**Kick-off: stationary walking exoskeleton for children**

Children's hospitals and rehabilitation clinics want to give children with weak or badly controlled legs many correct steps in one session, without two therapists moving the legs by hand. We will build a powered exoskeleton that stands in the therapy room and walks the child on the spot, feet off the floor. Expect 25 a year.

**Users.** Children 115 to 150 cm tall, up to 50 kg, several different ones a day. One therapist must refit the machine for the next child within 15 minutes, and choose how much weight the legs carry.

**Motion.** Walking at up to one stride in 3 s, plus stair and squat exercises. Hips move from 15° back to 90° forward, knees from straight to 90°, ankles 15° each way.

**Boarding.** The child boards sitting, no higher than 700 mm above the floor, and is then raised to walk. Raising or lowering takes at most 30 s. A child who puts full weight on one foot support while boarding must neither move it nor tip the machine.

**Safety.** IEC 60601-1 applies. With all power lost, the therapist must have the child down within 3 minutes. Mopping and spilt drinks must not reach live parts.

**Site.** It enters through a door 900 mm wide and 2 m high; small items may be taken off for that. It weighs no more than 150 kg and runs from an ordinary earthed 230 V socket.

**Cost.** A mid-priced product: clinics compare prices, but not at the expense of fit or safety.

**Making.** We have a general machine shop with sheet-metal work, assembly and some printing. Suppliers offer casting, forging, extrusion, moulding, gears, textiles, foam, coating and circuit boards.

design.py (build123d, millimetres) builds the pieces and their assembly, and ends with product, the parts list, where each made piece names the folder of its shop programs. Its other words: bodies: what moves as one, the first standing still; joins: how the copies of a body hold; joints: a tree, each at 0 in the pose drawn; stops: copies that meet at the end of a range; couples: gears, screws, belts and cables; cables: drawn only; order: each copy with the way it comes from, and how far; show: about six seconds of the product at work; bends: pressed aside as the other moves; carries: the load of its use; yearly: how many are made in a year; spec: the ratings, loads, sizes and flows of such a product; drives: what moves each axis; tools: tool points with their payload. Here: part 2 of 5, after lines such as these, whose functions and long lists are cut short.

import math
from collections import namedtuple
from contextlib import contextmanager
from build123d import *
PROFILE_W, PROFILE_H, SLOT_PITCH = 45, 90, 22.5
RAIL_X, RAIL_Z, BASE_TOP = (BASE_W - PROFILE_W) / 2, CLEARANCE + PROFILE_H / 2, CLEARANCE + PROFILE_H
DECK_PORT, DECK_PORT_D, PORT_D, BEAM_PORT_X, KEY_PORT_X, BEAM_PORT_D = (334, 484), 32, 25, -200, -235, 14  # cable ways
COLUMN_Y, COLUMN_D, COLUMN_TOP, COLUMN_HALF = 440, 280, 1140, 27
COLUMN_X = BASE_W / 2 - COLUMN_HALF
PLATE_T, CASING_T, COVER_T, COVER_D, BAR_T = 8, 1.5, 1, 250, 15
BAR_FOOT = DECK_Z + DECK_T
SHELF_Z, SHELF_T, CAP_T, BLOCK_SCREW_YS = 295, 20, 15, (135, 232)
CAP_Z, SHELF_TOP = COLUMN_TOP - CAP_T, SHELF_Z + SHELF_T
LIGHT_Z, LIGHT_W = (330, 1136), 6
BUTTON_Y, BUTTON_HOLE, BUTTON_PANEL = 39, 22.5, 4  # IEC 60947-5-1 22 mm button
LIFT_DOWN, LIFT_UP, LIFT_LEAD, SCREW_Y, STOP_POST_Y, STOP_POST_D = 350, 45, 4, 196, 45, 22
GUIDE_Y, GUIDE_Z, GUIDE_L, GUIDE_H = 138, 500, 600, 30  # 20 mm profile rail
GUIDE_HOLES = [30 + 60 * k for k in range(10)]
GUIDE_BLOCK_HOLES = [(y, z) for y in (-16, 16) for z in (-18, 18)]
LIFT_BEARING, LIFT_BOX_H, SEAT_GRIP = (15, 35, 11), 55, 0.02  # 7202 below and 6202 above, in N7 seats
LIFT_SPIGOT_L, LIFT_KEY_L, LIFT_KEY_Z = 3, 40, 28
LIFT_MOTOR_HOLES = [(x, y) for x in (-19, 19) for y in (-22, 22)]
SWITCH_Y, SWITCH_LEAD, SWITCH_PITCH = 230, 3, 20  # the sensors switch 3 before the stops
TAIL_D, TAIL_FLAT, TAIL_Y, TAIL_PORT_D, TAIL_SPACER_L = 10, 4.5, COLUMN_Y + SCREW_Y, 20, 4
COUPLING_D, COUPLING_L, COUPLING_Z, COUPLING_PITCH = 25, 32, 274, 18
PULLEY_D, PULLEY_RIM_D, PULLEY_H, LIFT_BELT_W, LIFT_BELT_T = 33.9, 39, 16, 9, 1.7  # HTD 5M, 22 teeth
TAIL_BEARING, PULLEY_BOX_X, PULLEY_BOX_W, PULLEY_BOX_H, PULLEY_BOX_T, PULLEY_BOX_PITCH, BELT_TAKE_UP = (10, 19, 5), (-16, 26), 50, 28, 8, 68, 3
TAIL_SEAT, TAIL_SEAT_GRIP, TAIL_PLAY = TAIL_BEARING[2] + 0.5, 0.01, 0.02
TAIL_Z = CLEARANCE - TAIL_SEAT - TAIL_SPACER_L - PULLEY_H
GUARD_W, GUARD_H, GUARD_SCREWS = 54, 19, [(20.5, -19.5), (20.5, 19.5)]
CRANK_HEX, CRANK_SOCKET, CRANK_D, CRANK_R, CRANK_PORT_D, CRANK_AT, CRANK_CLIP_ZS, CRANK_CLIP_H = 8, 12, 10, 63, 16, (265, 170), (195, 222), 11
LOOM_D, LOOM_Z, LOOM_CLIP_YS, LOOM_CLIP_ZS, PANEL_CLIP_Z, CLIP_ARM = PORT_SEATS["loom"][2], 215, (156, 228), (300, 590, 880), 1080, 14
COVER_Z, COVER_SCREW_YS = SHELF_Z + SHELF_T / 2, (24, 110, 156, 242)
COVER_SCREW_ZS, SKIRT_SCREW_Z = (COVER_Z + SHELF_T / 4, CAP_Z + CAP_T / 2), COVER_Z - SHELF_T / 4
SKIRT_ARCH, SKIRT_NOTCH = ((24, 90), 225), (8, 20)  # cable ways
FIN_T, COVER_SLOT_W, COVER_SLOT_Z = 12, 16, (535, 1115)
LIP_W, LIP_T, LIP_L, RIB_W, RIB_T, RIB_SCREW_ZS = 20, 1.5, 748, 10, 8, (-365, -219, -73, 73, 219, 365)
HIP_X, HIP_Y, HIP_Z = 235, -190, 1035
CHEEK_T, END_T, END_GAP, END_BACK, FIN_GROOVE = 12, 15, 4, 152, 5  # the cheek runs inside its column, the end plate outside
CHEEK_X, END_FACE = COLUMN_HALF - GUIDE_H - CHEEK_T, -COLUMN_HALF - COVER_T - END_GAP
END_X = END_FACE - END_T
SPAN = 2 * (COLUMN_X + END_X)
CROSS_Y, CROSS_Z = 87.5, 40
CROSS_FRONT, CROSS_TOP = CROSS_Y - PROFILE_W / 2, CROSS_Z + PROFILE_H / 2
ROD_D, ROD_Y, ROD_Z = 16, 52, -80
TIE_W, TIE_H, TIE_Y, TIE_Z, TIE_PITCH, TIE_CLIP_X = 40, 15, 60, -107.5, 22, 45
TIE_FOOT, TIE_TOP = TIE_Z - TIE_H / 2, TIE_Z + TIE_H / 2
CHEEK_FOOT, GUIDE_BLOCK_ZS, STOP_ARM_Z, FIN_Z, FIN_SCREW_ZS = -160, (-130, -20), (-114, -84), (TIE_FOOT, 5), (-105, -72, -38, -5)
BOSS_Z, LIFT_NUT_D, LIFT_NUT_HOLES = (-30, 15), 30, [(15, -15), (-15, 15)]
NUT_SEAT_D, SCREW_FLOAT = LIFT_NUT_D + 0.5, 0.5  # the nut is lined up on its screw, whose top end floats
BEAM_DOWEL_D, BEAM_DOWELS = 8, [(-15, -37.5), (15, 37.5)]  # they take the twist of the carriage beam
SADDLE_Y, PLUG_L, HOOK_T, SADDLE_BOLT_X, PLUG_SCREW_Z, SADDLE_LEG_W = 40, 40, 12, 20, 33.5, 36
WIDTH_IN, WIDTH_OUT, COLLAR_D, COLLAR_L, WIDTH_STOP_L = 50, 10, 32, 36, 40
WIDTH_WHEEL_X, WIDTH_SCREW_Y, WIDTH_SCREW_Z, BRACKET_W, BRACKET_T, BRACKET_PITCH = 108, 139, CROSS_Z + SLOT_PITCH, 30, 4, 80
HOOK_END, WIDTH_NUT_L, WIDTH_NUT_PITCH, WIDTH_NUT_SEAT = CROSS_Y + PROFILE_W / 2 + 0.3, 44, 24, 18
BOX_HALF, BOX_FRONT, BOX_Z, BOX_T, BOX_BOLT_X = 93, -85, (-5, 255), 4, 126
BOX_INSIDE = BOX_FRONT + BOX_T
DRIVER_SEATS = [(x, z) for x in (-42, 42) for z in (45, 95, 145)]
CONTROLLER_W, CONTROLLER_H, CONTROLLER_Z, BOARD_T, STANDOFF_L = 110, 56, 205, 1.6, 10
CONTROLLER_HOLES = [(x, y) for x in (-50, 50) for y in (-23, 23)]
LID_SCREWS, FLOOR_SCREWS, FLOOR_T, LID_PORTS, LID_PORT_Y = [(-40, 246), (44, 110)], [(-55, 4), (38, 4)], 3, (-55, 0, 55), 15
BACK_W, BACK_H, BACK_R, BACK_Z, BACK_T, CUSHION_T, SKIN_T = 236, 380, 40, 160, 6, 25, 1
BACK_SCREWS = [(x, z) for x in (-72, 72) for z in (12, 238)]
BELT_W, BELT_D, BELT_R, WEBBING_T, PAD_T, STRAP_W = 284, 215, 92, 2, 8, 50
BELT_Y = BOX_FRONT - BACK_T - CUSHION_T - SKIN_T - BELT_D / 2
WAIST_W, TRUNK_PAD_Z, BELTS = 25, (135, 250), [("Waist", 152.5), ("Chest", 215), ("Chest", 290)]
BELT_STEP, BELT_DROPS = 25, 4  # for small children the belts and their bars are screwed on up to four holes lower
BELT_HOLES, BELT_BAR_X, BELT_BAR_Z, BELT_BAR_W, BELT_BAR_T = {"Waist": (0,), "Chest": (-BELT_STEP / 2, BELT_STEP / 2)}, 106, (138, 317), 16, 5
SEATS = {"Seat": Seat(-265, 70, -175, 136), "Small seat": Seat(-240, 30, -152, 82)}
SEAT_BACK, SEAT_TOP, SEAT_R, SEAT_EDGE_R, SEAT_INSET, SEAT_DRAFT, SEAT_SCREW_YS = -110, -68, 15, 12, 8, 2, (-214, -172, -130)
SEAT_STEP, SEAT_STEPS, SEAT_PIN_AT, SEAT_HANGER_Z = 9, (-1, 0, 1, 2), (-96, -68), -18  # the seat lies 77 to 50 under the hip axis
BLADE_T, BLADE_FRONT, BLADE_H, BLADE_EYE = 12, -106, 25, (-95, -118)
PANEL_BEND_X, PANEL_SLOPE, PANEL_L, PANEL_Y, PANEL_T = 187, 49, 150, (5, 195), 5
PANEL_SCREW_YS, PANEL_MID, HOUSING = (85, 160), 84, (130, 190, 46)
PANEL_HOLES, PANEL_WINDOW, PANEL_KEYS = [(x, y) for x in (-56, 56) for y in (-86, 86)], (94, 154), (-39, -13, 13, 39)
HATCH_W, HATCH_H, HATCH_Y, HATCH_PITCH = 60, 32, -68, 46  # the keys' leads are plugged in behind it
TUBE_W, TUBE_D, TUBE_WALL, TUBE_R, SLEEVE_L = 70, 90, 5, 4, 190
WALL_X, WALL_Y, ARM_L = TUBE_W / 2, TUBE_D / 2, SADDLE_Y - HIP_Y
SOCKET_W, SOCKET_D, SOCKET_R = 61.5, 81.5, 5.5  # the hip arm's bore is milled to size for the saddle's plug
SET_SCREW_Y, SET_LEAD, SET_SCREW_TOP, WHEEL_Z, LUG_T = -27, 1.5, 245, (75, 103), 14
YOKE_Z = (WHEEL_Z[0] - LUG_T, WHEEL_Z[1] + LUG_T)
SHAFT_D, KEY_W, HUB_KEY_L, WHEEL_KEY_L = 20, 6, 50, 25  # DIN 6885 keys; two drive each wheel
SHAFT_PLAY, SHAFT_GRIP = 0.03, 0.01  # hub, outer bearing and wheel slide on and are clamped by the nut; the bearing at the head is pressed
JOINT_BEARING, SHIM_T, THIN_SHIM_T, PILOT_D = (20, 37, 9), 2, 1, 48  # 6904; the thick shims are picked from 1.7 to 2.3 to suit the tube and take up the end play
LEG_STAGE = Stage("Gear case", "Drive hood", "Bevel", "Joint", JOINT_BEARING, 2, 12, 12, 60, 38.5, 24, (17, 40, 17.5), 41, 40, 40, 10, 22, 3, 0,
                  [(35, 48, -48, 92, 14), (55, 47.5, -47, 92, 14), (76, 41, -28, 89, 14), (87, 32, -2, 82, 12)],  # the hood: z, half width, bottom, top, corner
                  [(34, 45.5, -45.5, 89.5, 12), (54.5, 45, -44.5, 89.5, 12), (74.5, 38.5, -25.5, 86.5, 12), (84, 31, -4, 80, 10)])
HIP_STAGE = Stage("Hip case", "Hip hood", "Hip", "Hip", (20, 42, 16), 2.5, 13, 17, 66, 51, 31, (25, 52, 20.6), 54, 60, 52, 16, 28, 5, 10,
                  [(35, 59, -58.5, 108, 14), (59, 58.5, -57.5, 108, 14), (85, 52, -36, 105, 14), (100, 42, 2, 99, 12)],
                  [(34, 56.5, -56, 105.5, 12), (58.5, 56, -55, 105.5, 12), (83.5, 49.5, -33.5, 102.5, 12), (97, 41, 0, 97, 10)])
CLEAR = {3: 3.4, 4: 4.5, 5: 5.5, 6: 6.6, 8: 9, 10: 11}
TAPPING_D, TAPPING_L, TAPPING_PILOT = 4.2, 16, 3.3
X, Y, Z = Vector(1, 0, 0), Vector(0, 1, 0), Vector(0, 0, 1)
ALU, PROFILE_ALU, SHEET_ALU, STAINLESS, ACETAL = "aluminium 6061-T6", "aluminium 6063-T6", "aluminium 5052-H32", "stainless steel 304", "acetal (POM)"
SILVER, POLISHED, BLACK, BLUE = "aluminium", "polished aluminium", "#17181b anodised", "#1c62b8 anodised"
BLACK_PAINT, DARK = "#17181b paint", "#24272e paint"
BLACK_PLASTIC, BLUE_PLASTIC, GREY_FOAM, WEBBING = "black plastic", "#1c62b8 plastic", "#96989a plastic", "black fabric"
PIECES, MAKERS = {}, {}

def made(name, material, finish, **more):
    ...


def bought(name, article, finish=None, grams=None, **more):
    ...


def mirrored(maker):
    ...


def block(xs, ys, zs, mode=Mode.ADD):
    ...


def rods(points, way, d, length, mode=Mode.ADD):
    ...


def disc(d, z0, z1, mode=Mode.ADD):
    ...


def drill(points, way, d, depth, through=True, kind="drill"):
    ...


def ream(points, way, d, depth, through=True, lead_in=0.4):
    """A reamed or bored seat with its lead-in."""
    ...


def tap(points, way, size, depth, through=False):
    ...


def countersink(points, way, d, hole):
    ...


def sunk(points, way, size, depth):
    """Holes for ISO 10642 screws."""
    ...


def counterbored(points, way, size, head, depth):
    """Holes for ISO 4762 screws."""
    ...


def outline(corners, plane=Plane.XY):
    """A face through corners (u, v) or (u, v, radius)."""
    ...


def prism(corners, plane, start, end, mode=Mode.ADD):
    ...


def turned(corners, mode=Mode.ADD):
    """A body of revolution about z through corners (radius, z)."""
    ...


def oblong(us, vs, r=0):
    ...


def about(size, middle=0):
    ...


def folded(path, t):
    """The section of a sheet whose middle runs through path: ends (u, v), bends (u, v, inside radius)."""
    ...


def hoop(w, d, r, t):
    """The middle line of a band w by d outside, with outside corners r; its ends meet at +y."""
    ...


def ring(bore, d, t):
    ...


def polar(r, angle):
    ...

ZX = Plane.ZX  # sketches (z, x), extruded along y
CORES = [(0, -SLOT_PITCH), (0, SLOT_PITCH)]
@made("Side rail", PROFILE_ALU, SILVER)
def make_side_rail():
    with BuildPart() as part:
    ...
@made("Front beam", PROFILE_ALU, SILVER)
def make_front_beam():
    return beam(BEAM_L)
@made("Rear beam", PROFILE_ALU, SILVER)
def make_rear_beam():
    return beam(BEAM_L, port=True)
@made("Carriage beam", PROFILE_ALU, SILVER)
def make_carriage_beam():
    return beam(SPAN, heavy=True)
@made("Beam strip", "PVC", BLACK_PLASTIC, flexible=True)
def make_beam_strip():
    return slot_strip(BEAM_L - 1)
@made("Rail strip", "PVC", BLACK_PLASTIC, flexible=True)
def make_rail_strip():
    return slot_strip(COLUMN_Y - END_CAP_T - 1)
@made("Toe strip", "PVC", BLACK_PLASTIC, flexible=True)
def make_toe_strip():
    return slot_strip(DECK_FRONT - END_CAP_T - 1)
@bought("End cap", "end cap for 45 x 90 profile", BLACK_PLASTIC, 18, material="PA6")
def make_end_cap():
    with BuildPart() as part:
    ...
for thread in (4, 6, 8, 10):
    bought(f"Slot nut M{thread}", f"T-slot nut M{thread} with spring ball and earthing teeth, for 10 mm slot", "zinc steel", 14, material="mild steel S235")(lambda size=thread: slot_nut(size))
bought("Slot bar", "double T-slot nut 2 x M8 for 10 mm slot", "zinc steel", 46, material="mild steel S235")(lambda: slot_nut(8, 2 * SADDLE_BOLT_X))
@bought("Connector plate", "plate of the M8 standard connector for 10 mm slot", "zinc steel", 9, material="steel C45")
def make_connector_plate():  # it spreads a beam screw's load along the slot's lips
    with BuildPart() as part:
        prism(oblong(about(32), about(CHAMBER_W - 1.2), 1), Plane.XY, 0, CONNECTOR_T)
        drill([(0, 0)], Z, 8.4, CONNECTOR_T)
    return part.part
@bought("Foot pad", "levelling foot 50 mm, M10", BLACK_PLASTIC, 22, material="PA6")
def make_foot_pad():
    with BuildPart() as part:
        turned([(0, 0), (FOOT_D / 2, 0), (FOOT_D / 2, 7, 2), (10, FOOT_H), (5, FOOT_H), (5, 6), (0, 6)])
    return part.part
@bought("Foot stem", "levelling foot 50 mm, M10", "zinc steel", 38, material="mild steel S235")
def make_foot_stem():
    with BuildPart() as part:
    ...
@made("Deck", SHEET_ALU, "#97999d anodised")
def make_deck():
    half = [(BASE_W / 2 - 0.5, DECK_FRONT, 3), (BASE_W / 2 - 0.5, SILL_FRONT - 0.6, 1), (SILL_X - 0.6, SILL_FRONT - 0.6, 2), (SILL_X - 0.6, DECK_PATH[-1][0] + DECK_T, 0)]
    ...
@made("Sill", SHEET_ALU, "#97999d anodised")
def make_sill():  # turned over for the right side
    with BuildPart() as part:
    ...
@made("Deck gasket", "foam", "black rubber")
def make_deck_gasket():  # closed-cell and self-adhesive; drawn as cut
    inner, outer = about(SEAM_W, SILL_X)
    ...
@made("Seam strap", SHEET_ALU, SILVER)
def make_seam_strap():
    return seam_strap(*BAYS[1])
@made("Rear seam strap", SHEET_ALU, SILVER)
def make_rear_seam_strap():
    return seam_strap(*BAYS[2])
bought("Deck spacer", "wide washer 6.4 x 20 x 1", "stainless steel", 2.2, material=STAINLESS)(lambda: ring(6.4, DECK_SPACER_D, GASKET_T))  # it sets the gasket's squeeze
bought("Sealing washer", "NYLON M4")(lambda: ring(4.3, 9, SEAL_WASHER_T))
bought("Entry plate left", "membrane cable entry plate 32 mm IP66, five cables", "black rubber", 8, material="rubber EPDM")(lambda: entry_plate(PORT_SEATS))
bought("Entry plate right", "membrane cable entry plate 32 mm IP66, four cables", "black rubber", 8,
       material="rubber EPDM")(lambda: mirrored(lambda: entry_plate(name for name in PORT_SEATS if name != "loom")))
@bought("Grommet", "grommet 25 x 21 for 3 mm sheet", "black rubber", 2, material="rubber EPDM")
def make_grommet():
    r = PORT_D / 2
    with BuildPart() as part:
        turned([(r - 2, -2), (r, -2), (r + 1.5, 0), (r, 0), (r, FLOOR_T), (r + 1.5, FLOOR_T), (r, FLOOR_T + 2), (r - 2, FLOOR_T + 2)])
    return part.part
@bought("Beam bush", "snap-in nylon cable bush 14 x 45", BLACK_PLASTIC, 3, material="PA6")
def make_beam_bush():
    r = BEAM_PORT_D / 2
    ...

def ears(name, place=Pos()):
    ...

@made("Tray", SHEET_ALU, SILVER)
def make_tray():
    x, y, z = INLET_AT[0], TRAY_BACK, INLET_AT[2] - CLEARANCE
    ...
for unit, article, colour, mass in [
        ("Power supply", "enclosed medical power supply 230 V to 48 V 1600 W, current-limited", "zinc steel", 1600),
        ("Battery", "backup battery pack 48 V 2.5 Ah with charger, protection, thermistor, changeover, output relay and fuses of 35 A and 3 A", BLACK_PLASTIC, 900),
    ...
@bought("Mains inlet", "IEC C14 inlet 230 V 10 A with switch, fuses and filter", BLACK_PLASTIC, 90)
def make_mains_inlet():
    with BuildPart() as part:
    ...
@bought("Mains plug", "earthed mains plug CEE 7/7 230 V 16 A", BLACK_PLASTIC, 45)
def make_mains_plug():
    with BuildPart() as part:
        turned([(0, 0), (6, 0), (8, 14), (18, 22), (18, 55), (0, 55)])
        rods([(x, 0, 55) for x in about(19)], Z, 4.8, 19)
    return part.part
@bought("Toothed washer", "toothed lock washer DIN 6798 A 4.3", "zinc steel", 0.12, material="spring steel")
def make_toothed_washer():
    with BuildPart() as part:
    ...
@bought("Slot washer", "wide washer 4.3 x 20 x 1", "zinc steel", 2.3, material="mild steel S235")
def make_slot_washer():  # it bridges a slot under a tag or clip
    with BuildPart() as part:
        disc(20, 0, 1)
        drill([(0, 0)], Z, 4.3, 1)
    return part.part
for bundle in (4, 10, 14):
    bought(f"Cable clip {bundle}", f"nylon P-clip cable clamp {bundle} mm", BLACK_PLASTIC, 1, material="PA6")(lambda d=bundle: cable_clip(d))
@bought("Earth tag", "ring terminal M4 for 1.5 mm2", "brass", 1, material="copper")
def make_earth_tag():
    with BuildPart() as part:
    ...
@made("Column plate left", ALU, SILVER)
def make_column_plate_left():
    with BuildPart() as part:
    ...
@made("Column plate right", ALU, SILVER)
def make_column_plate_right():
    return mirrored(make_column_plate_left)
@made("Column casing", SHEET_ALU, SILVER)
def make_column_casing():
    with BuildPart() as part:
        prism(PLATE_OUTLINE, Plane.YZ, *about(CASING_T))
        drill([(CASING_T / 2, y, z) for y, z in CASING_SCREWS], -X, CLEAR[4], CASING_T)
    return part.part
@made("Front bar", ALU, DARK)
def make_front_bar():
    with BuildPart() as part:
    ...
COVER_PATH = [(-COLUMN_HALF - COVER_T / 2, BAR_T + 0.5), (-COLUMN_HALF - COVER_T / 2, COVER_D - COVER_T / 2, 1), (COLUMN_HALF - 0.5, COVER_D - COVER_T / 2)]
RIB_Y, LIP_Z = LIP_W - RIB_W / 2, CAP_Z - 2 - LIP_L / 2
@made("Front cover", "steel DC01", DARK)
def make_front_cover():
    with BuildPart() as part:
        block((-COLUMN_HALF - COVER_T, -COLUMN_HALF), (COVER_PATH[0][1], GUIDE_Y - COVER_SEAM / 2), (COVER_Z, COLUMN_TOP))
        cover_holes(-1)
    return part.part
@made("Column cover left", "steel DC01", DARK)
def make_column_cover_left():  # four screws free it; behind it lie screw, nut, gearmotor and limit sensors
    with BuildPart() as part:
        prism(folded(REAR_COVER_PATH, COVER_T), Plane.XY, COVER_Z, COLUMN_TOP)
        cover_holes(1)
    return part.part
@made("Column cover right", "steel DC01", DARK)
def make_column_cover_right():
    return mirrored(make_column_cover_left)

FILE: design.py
@bought("Slot lip", "EPDM sealing strip 25 x 1.5, punched", "black rubber", 26, material="rubber EPDM")
def make_slot_lip():  # two of them close the cover's slot; the edge that the fin folds aside is left out
    with BuildPart() as part:
        block(about(LIP_T), (0.1, LIP_W), about(LIP_L))
        prism(oblong(about(FIN_T), [HIP_Z + z - LIP_Z for z in FIN_Z], FIN_T / 2), Plane.YZ, *about(LIP_T), Mode.SUBTRACT)
        drill([(LIP_T / 2, RIB_Y, z) for z in RIB_SCREW_ZS], -X, CLEAR[3], LIP_T)
    return part.part


@made("Slot rib", PROFILE_ALU, SILVER)
def make_slot_rib():  # it clamps a lip and stiffens the slot's edge
    with BuildPart() as part:
        block(about(RIB_T), about(RIB_W), about(LIP_L))
        tap([(RIB_T / 2, 0, z) for z in RIB_SCREW_ZS], -X, 3, RIB_T, True)
    return part.part


@made("Column skirt left", SHEET_ALU, "#97999d anodised")
def make_column_skirt_left():
    with BuildPart() as part:
        prism(folded(COVER_PATH, COVER_T), Plane.XY, BAR_FOOT + 0.5, COVER_Z - 0.5)
        prism(oblong(SKIRT_ARCH[0], (0, SKIRT_ARCH[1]), 15), Plane.YZ, -COLUMN_HALF - COVER_T, -COLUMN_HALF, Mode.SUBTRACT)
        prism(oblong(about(SKIRT_NOTCH[1], LOOM_Z + 1), (SKIRT_NOTCH[0], 2 * COLUMN_HALF), 8), ZX, COVER_D - COVER_T, COVER_D, Mode.SUBTRACT)
        drill([(-COLUMN_HALF, y, SKIRT_SCREW_Z) for y in COVER_SCREW_YS], -X, CLEAR[4], COVER_T)
    return part.part


@made("Column skirt right", SHEET_ALU, "#97999d anodised")
def make_column_skirt_right():
    return mirrored(make_column_skirt_left)


def column_block(t, cover_screw_zs):
    prism(oblong(about(2 * COLUMN_HALF), (BAR_T + 0.5, COVER_D - 2), 2), Plane.XY, 0, t)
    for side in (-1, 1):
        tap([(side * COLUMN_HALF, y, t / 2) for y in BLOCK_SCREW_YS], X * -side, 6, 14)
        tap([(side * COLUMN_HALF, y, z) for y in COVER_SCREW_YS for z in cover_screw_zs], X * -side, 4, 8.5)
    rods([(0, BUTTON_Y, 0)], Z, BUTTON_HOLE, t, Mode.SUBTRACT)


CAP_ROOF = CAP_T - LIFT_BEARING[2] - 1.5


@made("Column cap", ALU, SILVER)
def make_column_cap():
    with BuildPart() as part:
        column_block(CAP_T, [COVER_SCREW_ZS[1] - CAP_Z])
        rods([(0, BUTTON_Y, 0)], Z, 38, CAP_T - BUTTON_PANEL, Mode.SUBTRACT)
        ream([(0, SCREW_Y, 0)], Z, LIFT_BEARING[1] - SEAT_GRIP, LIFT_BEARING[2], False)
        rods([(0, SCREW_Y, 0)], Z, 29, CAP_T - CAP_ROOF, Mode.SUBTRACT)
        drill([(0, SCREW_Y, CAP_T)], -Z, CRANK_PORT_D, CAP_ROOF)
        tap([(0, y, 0) for y in PANEL_SCREW_YS], Z, 6, CAP_T, True)
    return part.part


@made("Motor shelf", ALU, BLACK)
def make_motor_shelf():
    with BuildPart() as part:
        column_block(SHELF_T, [z - SHELF_Z for z in (SKIRT_SCREW_Z, COVER_SCREW_ZS[0])])
        ream([(0, SCREW_Y, SHELF_T)], -Z, LIFT_BEARING[1] - SEAT_GRIP, LIFT_SPIGOT_L + LIFT_BEARING[2], False)  # one bore centres bearing and gearmotor
        rods([(0, SCREW_Y, SHELF_T)], -Z, 29, LIFT_SPIGOT_L + LIFT_BEARING[2] + 1.5, Mode.SUBTRACT)
        drill([(0, SCREW_Y, 0)], Z, TAIL_D + 2, SHELF_T - LIFT_SPIGOT_L - LIFT_BEARING[2] - 1.5)
        counterbored([(x, SCREW_Y + y, 0) for x, y in LIFT_MOTOR_HOLES], Z, 5, 8, SHELF_T)
    return part.part


@made("Stop post", STAINLESS, "stainless steel")
def make_stop_post():
    with BuildPart() as part:
        disc(STOP_POST_D, 0, 45)
        chamfer(part.edges().filter_by(GeomType.CIRCLE), 0.5)
        tap([(0, 0, 0)], Z, 8, 14)
    return part.part


def guide_section(play):
    half = [(10 + play, 0), (10 + play, 7 + play), (7.5 + play, 9.5 + play), (7.5 + play, 11.5 - play), (10 + play, 14 - play), (10 + play, 17.5 + play)]
    return [(-v, u) for u, v in half] + [(-v, -u) for u, v in half[::-1]]


@bought("Guide rail", "profile rail HGR20 x 600, ends chamfered", "steel", 1325, material="bearing steel 100Cr6")
def make_guide_rail():
    with BuildPart() as part:
        prism(guide_section(0), Plane.XY, 0, GUIDE_L)
        chamfer(part.edges().group_by(Axis.Z)[-1], 0.6)
        counterbored([(-17.5, 0, z) for z in GUIDE_HOLES], X, 5, 8.5, 17.5)
    return part.part


@bought("Guide block", "linear ball guide block HGH20CA", "steel", 300)
def make_guide_block():
    with BuildPart() as part:
        block((-GUIDE_H, -4.6), about(44), about(50.5))
        block((1 - GUIDE_H, -4.6), about(43), about(77.5))
        prism(guide_section(0.04), Plane.XY, -40, 40, Mode.SUBTRACT)
        tap([(-GUIDE_H, y, z) for y, z in GUIDE_BLOCK_HOLES], X, 5, 7)
    return part.part


def bearing_ring(sizes, outer):
    bore, outside, width = sizes
    parting = bore + 0.37 * (outside - bore)
    with BuildPart() as part:
        disc(outside if outer else parting, 0, width)
        disc(parting + 0.1 if outer else bore, 0, width, Mode.SUBTRACT)
    return part.part


for use, article, sizes, masses in [
        ("Lift", "angular contact ball bearing 7202-2RS 15x35x11", LIFT_BEARING, (14, 31)),
        ("Steady", "ball bearing 6202-2RS 15x35x11", LIFT_BEARING, (14, 31)),
        ("Tail", "ball bearing 6800-2RS 10x19x5", TAIL_BEARING, (2, 3.5)),
        ("Joint", "ball bearing 6904-2RS 20x37x9", JOINT_BEARING, (12, 25)),
        ("Hip", "double-row angular contact ball bearing 3004-2RS 20x42x16", HIP_STAGE.axle_bearing, (30, 60)),
        ("Bevel pinion", "double-row angular contact ball bearing 3203-2RS 17x40x17.5", LEG_STAGE.bearing, (30, 66)),
        ("Hip pinion", "double-row angular contact ball bearing 3205-2RS 25x52x20.6", HIP_STAGE.bearing, (58, 122))]:
    bought(f"{use} bearing inner ring", article, "steel", masses[0])(lambda sizes=sizes: bearing_ring(sizes, False))
    bought(f"{use} bearing outer ring", article, "steel", masses[1])(lambda sizes=sizes: bearing_ring(sizes, True))

LIFT_SCREW = "trapezoidal lead screw Tr20x4 with machined ends, bronze nut and safety nut"
LIFT_MOTOR = "DC gear motor 48 V 100 W with encoder, back-drivable planetary and bevel gearbox 20:1, hollow shaft"


@bought("Lift screw", LIFT_SCREW, "steel", 1700, material="steel C45")
def make_lift_screw():
    r, journal, foot, head = (SHAFT_D - SHAFT_PLAY) / 2, (LIFT_BEARING[0] - SHAFT_PLAY) / 2, -LIFT_SPIGOT_L, CAP_Z - SHELF_TOP - SCREW_FLOAT
    low, high, tail, tip = foot - LIFT_BEARING[2], head + LIFT_BEARING[2], (TAIL_D - SHAFT_PLAY) / 2, COUPLING_Z + 1 - SHELF_TOP
    with BuildPart() as part:
        turned([(0, tip), (tail - 0.5, tip), (tail, tip + 0.5), (tail, low), (journal - 1, low), (journal, low + 1), (journal, foot), (r - 0.3, foot), (r, foot + 1), (r, head),
                (journal, head), (journal, high - 1), (journal - 1, high), (0, high)])
        prism(key_outline(LIFT_KEY_L, LIFT_KEY_Z), Plane.YZ, KEYWAY_FLOOR, SHAFT_D / 2, Mode.SUBTRACT)
        block((-TAIL_D, -TAIL_FLAT), about(TAIL_D), (tip, tip + COUPLING_L / 2), Mode.SUBTRACT)
        with BuildSketch(Plane.XY.offset(high)):
            RegularPolygon(CRANK_HEX / 2 + 0.05, 6, major_radius=False)  # it takes an ISO 2936 8 mm key too
        extrude(amount=-CRANK_SOCKET, mode=Mode.SUBTRACT)
    return part.part


@bought("Lift nut", LIFT_SCREW, "bronze", 320, material="phosphor bronze")
def make_lift_nut():
    with BuildPart() as part:
        disc(LIFT_NUT_D - 0.04, -30, BOSS_Z[1] - BOSS_Z[0] - 5)
        prism(oblong(about(44), about(44), 6), Plane.XY, -10, 0)
        disc(20.1, -30, 50, Mode.SUBTRACT)
        drill(LIFT_NUT_HOLES, -Z, CLEAR[5], 10)
    return part.part


@bought("Lift gearmotor", LIFT_MOTOR, "dark grey paint", 1150)
def make_lift_gearmotor():
    with BuildPart() as part:
        prism(oblong(about(50), about(60), 5), Plane.XY, 0, LIFT_BOX_H)
        rods([(0, -30, 28)], -Y, 48, 85)
        rods([(0, -115, 28)], -Y, 40, 15)
        disc(LIFT_BEARING[1] - 0.06, 0.2 - LIFT_SPIGOT_L, 0)
        disc(30, -LIFT_SPIGOT_L, LIFT_BOX_H, Mode.SUBTRACT)
        disc(38, 14.9, LIFT_BOX_H - 14.9, Mode.SUBTRACT)
        tap(LIFT_MOTOR_HOLES, Z, 5, 10)
    return part.part


@bought("Lift output", LIFT_MOTOR, "steel", 140)
def make_lift_output():
    with BuildPart() as part:
        disc(29.9, 1, LIFT_BOX_H)
        disc(37, 15, LIFT_BOX_H - 15)  # its bevel wheel
        keyed_bore(0, LIFT_BOX_H)
        countersink([(0, 0, LIFT_BOX_H)], -Z, SHAFT_D + 2, SHAFT_D)
    return part.part


@bought("Tail coupling", "flexible shaft coupling 25 x 32, bores 10, 5 N m", SILVER, 32, material="aluminium 7075-T6")
def make_tail_coupling():  # its flexing slits are left out
    with BuildPart() as part:
        disc(COUPLING_D, *about(COUPLING_L))
        disc(TAIL_D, *about(COUPLING_L), Mode.SUBTRACT)
        chamfer(part.edges().filter_by(GeomType.CIRCLE), 0.5)
        tap([(-COUPLING_D / 2, 0, z) for z in about(COUPLING_PITCH)], X, 5, COUPLING_D / 2 - TAIL_FLAT, True)
    return part.part


TAIL_L = COUPLING_Z - 1 - TAIL_Z
TAIL_FLATS = [(0, PULLEY_H - 1), (TAIL_L - COUPLING_L / 2, TAIL_L)]


@made("Tail shaft", STAINLESS, "stainless steel")
def make_tail_shaft():  # ground to slide through its bearing
    with BuildPart() as part:
        disc(TAIL_D - TAIL_PLAY, 0, TAIL_L)
        for span in TAIL_FLATS:
            block((-TAIL_D, -TAIL_FLAT), about(TAIL_D), span, Mode.SUBTRACT)
    return part.part


@bought("Tail seal", "V-ring seal V-10A", "black rubber", 1, material="rubber NBR")
def make_tail_seal():
    r = TAIL_D / 2 - 0.2
    with BuildPart() as part:
        turned([(r, 2), (r + 3.2, 0), (r + 3.6, 0), (r + 1.2, 2.2), (r + 3.2, 2.2), (r + 3.2, 5), (r, 5)])
    return part.part


bought("Tail spacer", "steel spacer sleeve 10.2 x 13 x 4", "zinc steel", 1.6, material="mild steel S235")(lambda: ring(TAIL_D + 0.2, 13, TAIL_SPACER_L))


@bought("Lift pulley", "timing pulley HTD 22-5M-09, flanged, bore 10", SILVER, 35, material=ALU)
def make_lift_pulley():  # its teeth are left out
    low, high = about(LIFT_BELT_W + 2, PULLEY_H / 2)
    with BuildPart() as part:
        turned([(TAIL_D / 2, 0), (PULLEY_RIM_D / 2, 0), (PULLEY_RIM_D / 2, low), (PULLEY_D / 2, low), (PULLEY_D / 2, high), (PULLEY_RIM_D / 2, high),
                (PULLEY_RIM_D / 2, PULLEY_H), (TAIL_D / 2 + 0.5, PULLEY_H), (TAIL_D / 2, PULLEY_H - 0.5)])
        tap([(-PULLEY_D / 2, 0, PULLEY_H / 2)], X, 5, PULLEY_D / 2 - TAIL_FLAT, True)
    return part.part


@bought("Lift belt", "timing belt HTD 1600-5M-09", "black rubber", 55, material="rubber CR")
def make_lift_belt():  # its teeth are left out
    with BuildPart() as part:
        with BuildSketch():
            SlotCenterToCenter(2 * COLUMN_X, PULLEY_D + 2 * LIFT_BELT_T)
            SlotCenterToCenter(2 * COLUMN_X, PULLEY_D, mode=Mode.SUBTRACT)
        extrude(amount=LIFT_BELT_W / 2, both=True)
    return part.part


PULLEY_BOX_SCREWS = [(RAIL_X - COLUMN_X, y) for y in about(PULLEY_BOX_PITCH)]


@made("Pulley housing", ALU, SILVER)
def make_pulley_housing():  # its slots set the belt's tension
    room = PULLEY_RIM_D / 2 + 1.5
    with BuildPart() as part:
        prism(oblong(PULLEY_BOX_X, about(PULLEY_BOX_PITCH + 16), 3), Plane.XY, -PULLEY_BOX_T, 0)
        prism(oblong(PULLEY_BOX_X, about(PULLEY_BOX_W), 1), Plane.XY, -PULLEY_BOX_H, 0)
        prism([(-room, -room), (room, -room, room), (room, room, room), (-room, room)], Plane.XY, -PULLEY_BOX_H, -PULLEY_BOX_T, Mode.SUBTRACT)
        for x, y in PULLEY_BOX_SCREWS:
            prism(oblong(about(CLEAR[6] + BELT_TAKE_UP, x), about(CLEAR[6], y), CLEAR[6] / 2), Plane.XY, -PULLEY_BOX_T, 0, Mode.SUBTRACT)
        disc(TAIL_BEARING[1] - TAIL_SEAT_GRIP, -TAIL_SEAT, 0, Mode.SUBTRACT)
        disc(TAIL_BEARING[1] - 3, -PULLEY_BOX_T, 0, Mode.SUBTRACT)
        tap([(x, y, -PULLEY_BOX_H) for x, y in GUARD_SCREWS], Z, 4, 8.5)
    return part.part


GUARD_PATH = [(-GUARD_W / 2, GUARD_H), (-GUARD_W / 2, -COVER_T / 2, 1), (GUARD_W / 2, -COVER_T / 2, 1), (GUARD_W / 2, GUARD_H)]
GUARD_HOLES = [(side * (COLUMN_X + x), y) for side in (-1, 1) for x, y in GUARD_SCREWS]


@made("Belt guard", SHEET_ALU, SILVER)
def make_belt_guard():
    with BuildPart() as part:
        prism(folded(GUARD_PATH, COVER_T), Plane.YZ, *about(2 * (COLUMN_X + PULLEY_BOX_X[1])))
        drill(GUARD_HOLES, -Z, CLEAR[4], COVER_T)
    return part.part


@bought("Hand crank", "crank handle, radius 63, with 8 mm hexagon and revolving grip", "blackened steel", 115, material="steel C45")
def make_hand_crank():
    with BuildPart() as part:
        with BuildSketch():
            RegularPolygon(CRANK_HEX / 2, 6, major_radius=False)
        extrude(amount=CRANK_SOCKET + 2)
        disc(CRANK_D, CRANK_SOCKET + 2, 64)
        prism(oblong((-8, CRANK_R + 8), about(16), 8), Plane.XY, 64, 70)
        rods([(CRANK_R, 0, 70)], Z, 15, 55)
        fillet(part.edges().group_by(Axis.Z)[-1], 4)
    return part.part


@bought("Crank clip", "nylon tool clip 10 mm", BLACK_PLASTIC, 1, material="PA6")
def make_crank_clip():
    with BuildPart() as part:
        block(about(12), about(CRANK_D + 2.4), (0, CRANK_CLIP_H + 4))
        block(about(12), about(CRANK_D - 0.8), (2, CRANK_CLIP_H + 4), Mode.SUBTRACT)
        rods([(-6, 0, CRANK_CLIP_H)], X, CRANK_D, 12, Mode.SUBTRACT)
        chamfer(part.edges().filter_by(Axis.X).group_by(Axis.Z)[-1], 0.6)
        drill([(0, 0)], Z, CLEAR[4], 2)
    return part.part


@bought("Crank plug", "blanking grommet 16 mm", "black rubber", 1, material="rubber EPDM")
def make_crank_plug():
    r = CRANK_PORT_D / 2
    with BuildPart() as part:
        turned([(0, 0), (r - 2, 0), (r - 2, -CAP_ROOF - 1), (r, -CAP_ROOF - 1), (r + 0.8, -CAP_ROOF), (r, -CAP_ROOF), (r, 0), (r + 2, 0), (r + 1, 1.5), (0, 1.5)])
    return part.part


@bought("Limit sensor", "inductive proximity sensor 24 V 0.2 W, block type, 4 mm on all metals", "#d8b81c plastic", 25)
def make_limit_sensor():
    with BuildPart() as part:
        block((-14, 0), about(12), about(32))
        drill([(0, 0, z) for z in about(SWITCH_PITCH)], -X, CLEAR[3], 14)
    return part.part


@bought("Light strip", "blue LED strip 24 V 4 W in a self-adhesive diffuser", "#6f9bff plastic", 70, material="PC")
def make_light_strip():
    with BuildPart() as part:
        prism([(0, -6), (0, 6), (-LIGHT_W, 6, 4), (-LIGHT_W, -6, 4)], Plane.XY, 0, LIGHT_Z[1] - LIGHT_Z[0])
    return part.part


@bought("Stop button", "emergency stop button 22 mm, two break contacts 24 V 3 A", "#8c1418 plastic", 45)
def make_stop_button():
    with BuildPart() as part:
        turned([(0, -42), (10, -42), (10, -14), (11, -14), (11, 0), (15, 0), (15, 5), (9, 5), (9, 11), (18, 11), (18, 19, 4), (0, 23)])
    return part.part


@bought("Button nut", "ring nut M22x1 of the stop button", BLACK_PLASTIC, 3, threads=[{"male": False, "d": 22, "pitch": 1, "from": [0, 0, 0], "to": [0, 0, 6]}])
def make_button_nut():
    with BuildPart() as part:
        with BuildSketch():
            RegularPolygon(15, 8)
            Circle(11, mode=Mode.SUBTRACT)
        extrude(amount=6)
    return part.part


@bought("Main switch", "key switch 22 mm, 48 V 3 A", BLACK_PLASTIC, 50)
def make_main_switch():
    with BuildPart() as part:
        turned([(0, -32), (10, -32), (10, -14), (11, -14), (11, 0), (15, 0), (15, 5), (10, 5), (10, 14, 1), (0, 14)])
        prism(oblong(about(20), (12, 34), 6), Plane.YZ, -1.5, 1.5)
    return part.part


for unit in ("Stop button", "Main switch"):
    PIECES[unit]["threads"] = [{"male": True, "d": 22, "pitch": 1, "from": [0, 0, 0], "to": [0, 0, -14]}]

PANEL_PATH = [(-COLUMN_HALF, PANEL_T / 2), (PANEL_BEND_X, PANEL_T / 2, 5), (PANEL_BEND_X + polar(PANEL_L, PANEL_SLOPE)[0], PANEL_T / 2 - polar(PANEL_L, PANEL_SLOPE)[1])]
PANEL = Pos(PANEL_BEND_X, sum(PANEL_Y) / 2, PANEL_T / 2) * Rot(0, PANEL_SLOPE, 0) * Pos(PANEL_MID, 0, PANEL_T / 2)  # the middle of the sloping face

@made("Panel bracket", "mild steel S235", BLACK_PAINT)
def make_panel_bracket():
    slope = Plane(PANEL)
    with BuildPart() as part:
        prism(folded(PANEL_PATH, PANEL_T), Plane.XZ, -PANEL_Y[1], -PANEL_Y[0])
        fillet(part.edges().filter_by(Axis((0, 0, 0), slope.z_dir)).group_by(Axis.X)[-1], 9)
        prism(oblong((-50, COLUMN_HALF), (-20, 66), 8), Plane.XY, 0, PANEL_T, Mode.SUBTRACT)  # room for the stop button
        rods([(0, SCREW_Y)], Z, CRANK_PORT_D + 12, PANEL_T, Mode.SUBTRACT)  # and for the crank
        prism(oblong(about(PANEL_WINDOW[0] + 1), about(PANEL_WINDOW[1] + 1), 2), slope, -PANEL_T, 0, Mode.SUBTRACT)
        drill([slope.from_local_coords(p) for p in PANEL_HOLES], -slope.z_dir, CLEAR[4], PANEL_T)
        drill([(0, y) for y in PANEL_SCREW_YS], Z, CLEAR[6], PANEL_T)
    return part.part


HATCH_SCREWS = [(x, HATCH_Y, -HOUSING[2]) for x in about(HATCH_PITCH)]


@made("Panel housing", "PA12", BLACK_PLASTIC)
def make_panel_housing():
    length, width, depth = HOUSING
    with BuildPart() as part:
        prism(oblong(about(length), about(width), 9), Plane.XY, -depth, 0)
        fillet(part.edges().group_by(Axis.Z)[0], 7)
        prism(oblong(about(length - 8), about(width - 8), 6), Plane.XY, 4 - depth, 0, Mode.SUBTRACT)
        rods(PANEL_HOLES, -Z, 13, depth - 3)
        drill(PANEL_HOLES, -Z, TAPPING_PILOT, 14, False)
        drill([(x, -width / 2, -14) for x in PANEL_KEYS], Y, 8, 4)
        drill([(-length / 2, 50, -22)], X, 9, 4)  # cable way
        prism(oblong(about(HATCH_PITCH - 14), about(HATCH_H - 8, HATCH_Y), 3), Plane.XY, -depth, 4 - depth, Mode.SUBTRACT)
        rods(HATCH_SCREWS, Z, 11, TAPPING_L)  # the bosses keep the screws' tips from the keys' leads
        drill(HATCH_SCREWS, Z, TAPPING_PILOT, TAPPING_L)
    return part.part


@made("Panel hatch", SHEET_ALU, BLACK)
def make_panel_hatch():
    with BuildPart() as part:
        prism(oblong(about(HATCH_W), about(HATCH_H), 4), Plane.XY, 0, CASING_T)
        drill([(x, 0) for x in about(HATCH_PITCH)], Z, CLEAR[4], CASING_T)
    return part.part


@bought("Touch panel", "7 inch touch panel 24 V 7 W with CAN", BLACK_PLASTIC, 480)
def make_touch_panel():
    with BuildPart() as part:
        prism(oblong(about(HOUSING[0] - 4), about(HOUSING[1] - 4), 7), Plane.XY, 0, 3)
        block(about(88), about(150), (2.5, 3), Mode.SUBTRACT)
        prism(oblong(about(PANEL_WINDOW[0]), about(PANEL_WINDOW[1]), 2), Plane.XY, -28, 0)
        drill(PANEL_HOLES, Z, CLEAR[4], 3)
    return part.part


@bought("Panel key", "snap-in momentary push button 8 mm, 24 V 0.1 A", "chrome", 1, material="PA6")
def make_panel_key():
    with BuildPart() as part:
        turned([(0, -8), (2.2, -8), (2.2, 0), (3.2, 0), (3.2, -6), (3.7, -6), (4.5, -4), (3.9, -4), (3.9, 0), (6, 0), (6, 2.5, 2), (0, 2.5)])
        with PolarLocations(4, 4), Locations((0, 0, -3)):
            Box(3, 1.5, 6, mode=Mode.SUBTRACT)
    return part.part


# ======== Carriage ========
CHEEK_FACE = CHEEK_X + CHEEK_T
END_M8 = [(CROSS_Y, CROSS_Z + v) for _, v in CORES] + [(ROD_Y, ROD_Z)]
END_M6 = [(y, TIE_Z) for y in about(TIE_PITCH, TIE_Y)]
CHEEK_M5 = [(GUIDE_Y + y, middle + z) for middle in GUIDE_BLOCK_ZS for y, z in GUIDE_BLOCK_HOLES]


@made("Carriage cheek left", ALU, BLUE)
def make_carriage_cheek_left():
    (front, back), boss, tip, fin_end = about(52, GUIDE_Y), SCREW_Y + 26, STOP_POST_Y - 12, END_FACE - FIN_GROOVE
    with BuildPart() as part:
        prism([(front, CHEEK_FOOT, 3), (back, CHEEK_FOOT, 3), (back, BOSS_Z[0], 9), (boss, BOSS_Z[0]), (boss, BOSS_Z[1]), (front, BOSS_Z[1], 3),
               (front, STOP_ARM_Z[1], 9), (tip, STOP_ARM_Z[1], 3), (tip, STOP_ARM_Z[0], 3), (front, STOP_ARM_Z[0], 9)], Plane.YZ, CHEEK_X, CHEEK_FACE)
        block(about(46), (back + 9, boss), BOSS_Z)
        prism(oblong(about(FIN_T, GUIDE_Y), FIN_Z, FIN_T / 2), Plane.YZ, fin_end, CHEEK_X)
        tap([(fin_end, GUIDE_Y, z) for z in FIN_SCREW_ZS], X, 6, 12)
        counterbored([(CHEEK_X, y, z) for y, z in CHEEK_M5], X, 5, 5.5, CHEEK_T)
        ream([(0, SCREW_Y, BOSS_Z[0])], Z, NUT_SEAT_D, BOSS_Z[1] - BOSS_Z[0])
        tap([(x, SCREW_Y + y, BOSS_Z[0]) for x, y in LIFT_NUT_HOLES], Z, 5, 12)
    return part.part


@made("Carriage cheek right", ALU, BLUE)
def make_carriage_cheek_right():
    return mirrored(make_carriage_cheek_left)


@made("End plate left", ALU, BLUE)
def make_end_plate_left():  # its groove drops over the cheek's fin
    groove = FIN_T + 0.1
    with BuildPart() as part:
        prism([(36, TIE_FOOT, 3), (END_BACK, TIE_FOOT, 3), (END_BACK, 20, 20), (CROSS_FRONT + PROFILE_W + 2, CROSS_TOP, 3), (CROSS_FRONT, CROSS_TOP, 3),
               (CROSS_FRONT, -40, 20), (36, -62, 8)], Plane.YZ, END_X, END_FACE)
        prism(oblong(about(groove, GUIDE_Y), (TIE_FOOT - groove, FIN_Z[1]), groove / 2), Plane.YZ, END_FACE - FIN_GROOVE, END_FACE, Mode.SUBTRACT)
        prism(oblong((80, 120), (-92, -14), 9), Plane.YZ, END_X + 4, END_FACE, Mode.SUBTRACT)  # lightening pocket
        counterbored([(END_FACE, y, z) for y, z in END_M8], -X, 8, 9, END_T)
        counterbored([(END_FACE, y, z) for y, z in END_M6], -X, 6, 7, END_T)
        drill([(END_X, GUIDE_Y, z) for z in FIN_SCREW_ZS], X, CLEAR[6], END_T - FIN_GROOVE)
        ream([(END_X, CROSS_Y + u, CROSS_Z + v) for u, v in BEAM_DOWELS], X, BEAM_DOWEL_D, END_T)
    return part.part


@made("End plate right", ALU, BLUE)
def make_end_plate_right():
    return mirrored(make_end_plate_left)


@made("Tie bar", ALU, BLACK)
def make_tie_bar():
    with BuildPart() as part:
        block(about(TIE_W), about(TIE_H), about(SPAN))
        for end in (-1, 1):
            tap([(u, 0, end * SPAN / 2) for u in about(TIE_PITCH)], Z * -end, 6, 19)
        drill([(TIE_W / 2, 0, z) for z in about(TIE_PITCH)], -X, CLEAR[6], TIE_W)
        tap([(0, -TIE_H / 2, z) for z in about(2 * TIE_CLIP_X)], Y, 4, 8)
    return part.part


@made("Width rod", STAINLESS, "stainless steel")
def make_width_rod():
    with BuildPart() as part:
        disc(ROD_D, *about(SPAN))
        for end in (-1, 1):
            tap([(0, 0, end * SPAN / 2)], Z * -end, 8, 22)
    return part.part


WIDTH_NUT_SCREWS = [(x, CROSS_TOP + HOOK_T / 2) for x in about(WIDTH_NUT_PITCH)]


@made("Hip saddle", ALU, BLACK)
def make_hip_saddle():
    top, leg, foot = CROSS_TOP + HOOK_T, SADDLE_LEG_W / 2, ROD_Z - 15
    half = [(foot, leg, 4), (-WALL_Y, leg, 9), (-WALL_Y, WALL_X, TUBE_R), (top, WALL_X, TUBE_R)]
    plug_x, plug_z, front = SOCKET_W / 2 - 0.05, SOCKET_D / 2 - 0.05, SADDLE_Y - PLUG_L
    with BuildPart() as part:
        prism(half + [(z, -x, r) for z, x, r in half[::-1]], ZX, SADDLE_Y, HOOK_END)
        block(about(TUBE_W), (CROSS_FRONT, HOOK_END), (foot, CROSS_TOP), Mode.SUBTRACT)  # hooks over the carriage beam
        prism(oblong(about(2 * plug_z), about(2 * plug_x), SOCKET_R + 0.5), ZX, front, SADDLE_Y)
        prism(oblong(about(38), about(44), 9), ZX, front, SADDLE_Y + 5, Mode.SUBTRACT)
        counterbored([(x, SADDLE_Y, CROSS_Z + SLOT_PITCH) for x in about(2 * SADDLE_BOLT_X)], Y, 8, 8, CROSS_FRONT - SADDLE_Y)
        drill([(x, CROSS_Y, top) for x in about(2 * SADDLE_BOLT_X)], -Z, CLEAR[8], HOOK_T)
        tap([(x, HOOK_END, z) for x, z in WIDTH_NUT_SCREWS], -Y, 5, 14)
        drill([(leg, ROD_Y, ROD_Z)], -X, ROD_D + 0.5, SADDLE_LEG_W)
        for side in (-1, 1):
            tap([(side * plug_x, SADDLE_Y - PLUG_L / 2, z) for z in about(2 * PLUG_SCREW_Z)], X * -side, 8, 18)
    return part.part


@made("Width nut", ACETAL, BLACK_PLASTIC)
def make_width_nut():  # it also hooks behind the beam, so that a slackened saddle slides without cocking
    back = WIDTH_SCREW_Y + 12
    with BuildPart() as part:
        prism(oblong((HOOK_END, back), (WIDTH_SCREW_Z - 12, CROSS_TOP + HOOK_T + 2), 2), Plane.YZ, *about(WIDTH_NUT_L))
        tap([(WIDTH_NUT_L / 2, WIDTH_SCREW_Y, WIDTH_SCREW_Z)], -X, 10, WIDTH_NUT_L, True)
        counterbored([(x, back, z) for x, z in WIDTH_NUT_SCREWS], -Y, 5, back - HOOK_END - WIDTH_NUT_SEAT, back - HOOK_END)
    return part.part


BRACKET_BASE = CROSS_Y + PROFILE_W / 2 - WIDTH_SCREW_Y


@made("Width bracket", ALU, BLACK)
def make_width_bracket():  # z along the width screw
    length, gap = YOKE_Z[1] - YOKE_Z[0], WHEEL_Z[1] - WHEEL_Z[0]
    with BuildPart() as part:
        prism(oblong(about(BRACKET_PITCH + 20), about(BRACKET_W), 4), ZX, BRACKET_BASE, BRACKET_BASE + BRACKET_T)
        for side in (-1, 1):
            block(about(BRACKET_W), (BRACKET_BASE, 10), (side * gap / 2, side * length / 2))
        ream([(0, 0, length / 2)], -Z, 8, length, lead_in=0.3)
        drill([(0, BRACKET_BASE + BRACKET_T, z) for z in about(BRACKET_PITCH)], -Y, CLEAR[6], BRACKET_T)
    return part.part


@made("Width collar", ALU, BLUE)
def make_width_collar():
    with BuildPart() as part:
        disc(COLLAR_D, *about(COLLAR_L))
        chamfer(part.edges().filter_by(GeomType.CIRCLE), 1)
        disc(ROD_D + 0.1, *about(COLLAR_L), Mode.SUBTRACT)
        tap([(COLLAR_D / 2, 0, 0)], -X, 6, 10, True)
    return part.part


@made("Width stop", ALU, BLUE)
def make_width_stop():
    with BuildPart() as part:
        prism(oblong(about(WIDTH_STOP_L), about(PROFILE_W), 4), Plane.XY, 0, HOOK_T)
        drill([(0, 0, HOOK_T)], -Z, CLEAR[6], HOOK_T)
    return part.part


BOX_WING = HIP_X - WALL_X - WIDTH_IN
BOX_SIDE = [(BOX_WING, CROSS_FRONT - BOX_T / 2), (BOX_HALF - BOX_T / 2, CROSS_FRONT - BOX_T / 2, BOX_T), (BOX_HALF - BOX_T / 2, BOX_FRONT + BOX_T / 2, BOX_T)]
BOX_PATH = [(-x, *rest) for x, *rest in BOX_SIDE] + BOX_SIDE[::-1]
LID_BACK, LID_HALF = CROSS_FRONT - 11, BOX_HALF - BOX_T - 0.25


@made("Control box", "mild steel S235", BLACK_PAINT)
def make_control_box():
    with BuildPart() as part:
        prism(folded(BOX_PATH, BOX_T), Plane.XY, *BOX_Z)
        prism(oblong((LID_BACK, CROSS_Y), (CROSS_TOP, BOX_Z[1] + 10), 2), Plane.YZ, -BOX_WING, BOX_WING, Mode.SUBTRACT)
        drill([(x, CROSS_FRONT, CROSS_Z + v) for x in about(2 * BOX_BOLT_X) for _, v in CORES], -Y, CLEAR[8], BOX_T)
        drill([(x, BOX_FRONT, z) for x, z in BACK_SCREWS], Y, CLEAR[6], BOX_T)
        drill([(x, BOX_FRONT, CONTROLLER_Z + z) for x, z in CONTROLLER_HOLES], Y, 4.2, BOX_T, kind="ream")
        tap([p for x, z in DRIVER_SEATS for p in ears("Servo driver", Pos(x, BOX_FRONT, z))], Y, 3, BOX_T, True)
        for side in (-1, 1):
            drill([(side * BOX_HALF, y, z) for y, z in LID_SCREWS + FLOOR_SCREWS], X * -side, CLEAR[4], BOX_T)
    return part.part


def lid_outline():
    return oblong(about(2 * LID_HALF), (BOX_INSIDE + 0.5, LID_BACK), 4)


def lid_bosses(points):
    for side in (-1, 1):
        for y, z in points:
            block((side * LID_HALF, side * (LID_HALF - 14)), about(16, y), about(16, z))
        drill([(side * LID_HALF, y, z) for y, z in points], X * -side, TAPPING_PILOT, 14)


@made("Control floor", "PA12", BLACK_PLASTIC)
def make_control_floor():  # it stays, with the cables, when the lid is drawn up
    with BuildPart() as part:
        prism(lid_outline(), Plane.XY, BOX_Z[0], BOX_Z[0] + FLOOR_T)
        lid_bosses(FLOOR_SCREWS)
        drill([(x, LID_PORT_Y, BOX_Z[0]) for x in LID_PORTS], Z, PORT_D, FLOOR_T)
        with Locations((0, -45, BOX_Z[0])), GridLocations(70, 10, 2, 4):
            Box(56, 3.5, 2 * FLOOR_T, mode=Mode.SUBTRACT)  # air comes in under the drivers
    return part.part


@made("Control lid", "PA12", BLACK_PLASTIC)
def make_control_lid():
    wall = 3
    with BuildPart() as part:
        prism(lid_outline(), Plane.XY, BOX_Z[0] + FLOOR_T + 0.6, BOX_Z[1])
        block(about(2 * LID_HALF), (BOX_INSIDE, LID_BACK - wall), (BOX_Z[0], BOX_Z[1] - wall), Mode.SUBTRACT)
        lid_bosses(LID_SCREWS)
        with Locations((0, LID_BACK, 180)), Locations(*[(x, 0, 14 * k) for x in (-40, 40) for k in range(-3, 5)]):
            Box(60, 10, 3.5, mode=Mode.SUBTRACT)  # vents
    return part.part


@made("Controller board", "FR4", "green plastic")
def make_controller_board():
    with BuildPart() as part:
        block(about(CONTROLLER_W), about(CONTROLLER_H), (0, BOARD_T))
        drill(CONTROLLER_HOLES, Z, 3.2, BOARD_T)
    return part.part


@bought("Standoff", "STANDOFF M3x10")
def make_standoff():
    with BuildPart() as part:
        disc(4.2, 0, STANDOFF_L)
        disc(3, 0, STANDOFF_L, Mode.SUBTRACT)
    return part.part


def back_outline(more=0):
    return oblong(about(BACK_W + 2 * more), about(BACK_H + 2 * more), BACK_R + more)


@made("Back plate", ALU, BLACK)
def make_back_plate():
    with BuildPart() as part:
        prism(back_outline(), Plane.XY, 0, BACK_T)
        tap([(x, z - BACK_Z, BACK_T) for x, z in BACK_SCREWS + [(x, SEAT_HANGER_Z) for x in about(TIE_PITCH)]], -Z, 6, BACK_T, True)
        tap([(x, z - BACK_Z, BACK_T) for x in about(2 * BELT_BAR_X) for z in BELT_ROW], -Z, 5, BACK_T, True)
    return part.part


@made("Back cushion", "foam", GREY_FOAM)
def make_back_cushion():
    with BuildPart() as part:
        prism(back_outline(), Plane.XY, 0, CUSHION_T)
    return part.part


@made("Back cover", "leather", "#1b1c1f plastic")
def make_back_cover():
    with BuildPart() as part:
        prism(back_outline(SKIN_T), Plane.XY, 0, BACK_T + CUSHION_T + SKIN_T)
        fillet(part.edges().group_by(Axis.Z)[-1], SKIN_T)
        prism(back_outline(), Plane.XY, 0, BACK_T + CUSHION_T, Mode.SUBTRACT)
    return part.part


SEAT_Z = SEAT_TOP - CUSHION_T - BACK_T


def seat_outline(seat, inset=0):
    """Narrow and parallel where the thighs swing past, wide under the buttocks."""
    flare, nose = math.atan2(seat.back_w - seat.width, 2 * (SEAT_BACK - seat.flare)), seat.width / 2 - inset
    half = [(nose, seat.nose + inset, nose - 1), (nose, seat.flare + inset * math.tan(flare / 2), 2 * SEAT_R + inset),
            (seat.back_w / 2 - inset * math.tan(math.pi / 4 + flare / 2), SEAT_BACK - inset, SEAT_R - inset)]
    return half + [(-x, y, r) for x, y, r in half[::-1]]


def seat_plate(seat):
    with BuildPart() as part:
        prism(seat_outline(seat, SEAT_INSET), Plane.XY, 0, BACK_T)
        sunk([(0, y, BACK_T) for y in SEAT_SCREW_YS], -Z, 4, BACK_T)
    return part.part


def seat_cushion(seat):
    """Self-skinning foam, which reaches down round its plate, so that no thigh meets metal."""
    with BuildPart() as part:
        extrude(outline(seat_outline(seat)), BACK_T + CUSHION_T, dir=Z, taper=SEAT_DRAFT)
        fillet(part.edges().group_by(Axis.Z)[-1], SEAT_EDGE_R)
        extrude(outline(seat_outline(seat, SEAT_INSET - 0.3)), BACK_T, dir=Z, taper=SEAT_DRAFT, mode=Mode.SUBTRACT)
    return part.part


@made("Seat plate", ALU, BLACK)
def make_seat_plate():
    return seat_plate(SEATS["Seat"])


@made("Seat cushion", "foam", "#1b1c1f plastic")
def make_seat_cushion():
    return seat_cushion(SEATS["Seat"])


@made("Small seat plate", ALU, BLACK)
def make_small_seat_plate():
    return seat_plate(SEATS["Small seat"])


@made("Small seat cushion", "foam", "#1b1c1f plastic")
def make_small_seat_cushion():
    return seat_cushion(SEATS["Small seat"])


@made("Seat blade", ALU, BLACK)
def make_seat_blade():  # it hangs on a thumb screw, and its back bears on the floor of the hanger's groove
    (pin_y, pin_z), nose, foot = SEAT_PIN_AT, SEAT_SCREW_YS[0] - 12, SEAT_Z - BLADE_H
    top = pin_z - SEAT_STEPS[0] * SEAT_STEP + 8
    with BuildPart() as part:
        prism([(nose, SEAT_Z, 1), (nose, SEAT_Z - 16, 10), (BLADE_FRONT, foot, 20), (BOX_FRONT, foot, 3), (BOX_FRONT, top, 3), (BLADE_FRONT, top, 6), (BLADE_FRONT, SEAT_Z, 3)],
              Plane.YZ, *about(BLADE_T))
        drill([(BLADE_T / 2, pin_y, pin_z - k * SEAT_STEP) for k in SEAT_STEPS], -X, 6.1, BLADE_T)
        drill([(BLADE_T / 2, *BLADE_EYE)], -X, CLEAR[4], BLADE_T)  # the saddle that is not in use hangs by it behind the right column
        tap([(0, y, SEAT_Z) for y in SEAT_SCREW_YS], -Z, 4, 11.5)
    return part.part


SEAT_ARM_END, SEAT_HANGER_Y = TIE_Y - TIE_W / 2, BOX_FRONT + TIE_H / 2


@made("Seat arm", ALU, BLACK)
def make_seat_arm():  # z forward from the tie bar
    with BuildPart() as part:
        block(about(TIE_W), about(TIE_H), (0, SEAT_ARM_END - BOX_FRONT))
        tap([(x, 0, 0) for x in about(TIE_PITCH)], Z, 6, 17)
        drill([(x, TIE_H / 2, SEAT_ARM_END - SEAT_HANGER_Y) for x in about(TIE_PITCH)], -Y, CLEAR[6], TIE_H)
    return part.part


@made("Seat hanger", ALU, BLACK)
def make_seat_hanger():  # it hangs from the back plate, and the seat arm props it
    front, pin, cheek = BLADE_FRONT - SEAT_HANGER_Y, (SEAT_PIN_AT[0] - SEAT_HANGER_Y, SEAT_PIN_AT[1]), (TIE_W - BLADE_T) / 2 - 0.15
    with BuildPart() as part:
        block(about(TIE_W), about(TIE_H), (TIE_TOP, SEAT_HANGER_Z + 11))
        for side in (-1, 1):
            block((side * TIE_W / 2, side * (TIE_W / 2 - cheek)), (front, 0), (TIE_TOP, BACK_Z - BACK_H / 2 - 3))
        tap([(x, 0, TIE_TOP) for x in about(TIE_PITCH)], Z, 6, 17)
        drill([(x, TIE_H / 2, SEAT_HANGER_Z) for x in about(TIE_PITCH)], -Y, CLEAR[6], TIE_H)
        drill([(TIE_W / 2, *pin)], -X, 6.1, cheek)
        tap([(-TIE_W / 2, *pin)], X, 6, cheek, True)
    return part.part


def band(path, t, width):
    with BuildPart() as part:
        prism(folded(path, t), Plane.XY, *about(width))
    return part.part


BELT_SIDE, BELT_FRONT, BELT_BACK = (BELT_W - WEBBING_T) / 2, (WEBBING_T - BELT_D) / 2, BOX_FRONT - BELT_Y + WEBBING_T / 2
BELT_TURN, BELT_RETURN = BELT_BAR_X - (BELT_BAR_W + WEBBING_T) / 2, BELT_BACK + BELT_BAR_T + WEBBING_T
BELT_PATH = [(BELT_BAR_X + BELT_BAR_W, BELT_RETURN), (BELT_TURN, BELT_RETURN, WEBBING_T), (BELT_TURN, BELT_BACK, WEBBING_T),
             (BACK_W / 2 + 4.5, BELT_BACK, 3), (BELT_SIDE, 30, BELT_R - WEBBING_T), (BELT_SIDE, BELT_FRONT, BELT_R - WEBBING_T), (10, BELT_FRONT)]
BELT_SCREW_ZS = [z + hole for name, z in BELTS for hole in BELT_HOLES[name]]
BELT_ROW = sorted({z - k * BELT_STEP for z in BELT_SCREW_ZS for k in range(BELT_DROPS + 1)})  # a hole for every screw at every setting
TRUNK_PAD_PATH = hoop(BELT_W - 2 * WEBBING_T, BELT_D - 2 * WEBBING_T, BELT_R - WEBBING_T, PAD_T)


def half_belt(name, width):
    """It is doubled round its bar behind the back plate, and screwed through both plies; turned over for the right side."""
    with BuildPart() as part:
        add(band(BELT_PATH, WEBBING_T, width))
        drill([(BELT_BAR_X, y + WEBBING_T / 2, z) for y in (BELT_BACK, BELT_RETURN) for z in BELT_HOLES[name]], -Y, CLEAR[5], WEBBING_T)
    return part.part


@made("Chest belt", "fabric", WEBBING)
def make_chest_belt():
    return half_belt("Chest", STRAP_W)


@made("Waist belt", "fabric", WEBBING)
def make_waist_belt():
    return half_belt("Waist", WAIST_W)


@made("Belt bar", ALU, BLACK)
def make_belt_bar():
    with BuildPart() as part:
        prism(oblong(about(BELT_BAR_W), about(BELT_BAR_T), WEBBING_T), Plane.XY, *BELT_BAR_Z)
        drill([(0, BELT_BAR_T / 2, z) for z in BELT_SCREW_ZS], -Y, CLEAR[5], BELT_BAR_T)
    return part.part


bought("Belt washer", "wide washer 5.3 x 15 x 1, black", "blackened steel", 1.2, material="mild steel S235")(lambda: ring(5.3, 15, 1))


@made("Trunk pad", "foam", GREY_FOAM)
def make_trunk_pad():
    return band(TRUNK_PAD_PATH, PAD_T, TRUNK_PAD_Z[1] - TRUNK_PAD_Z[0])
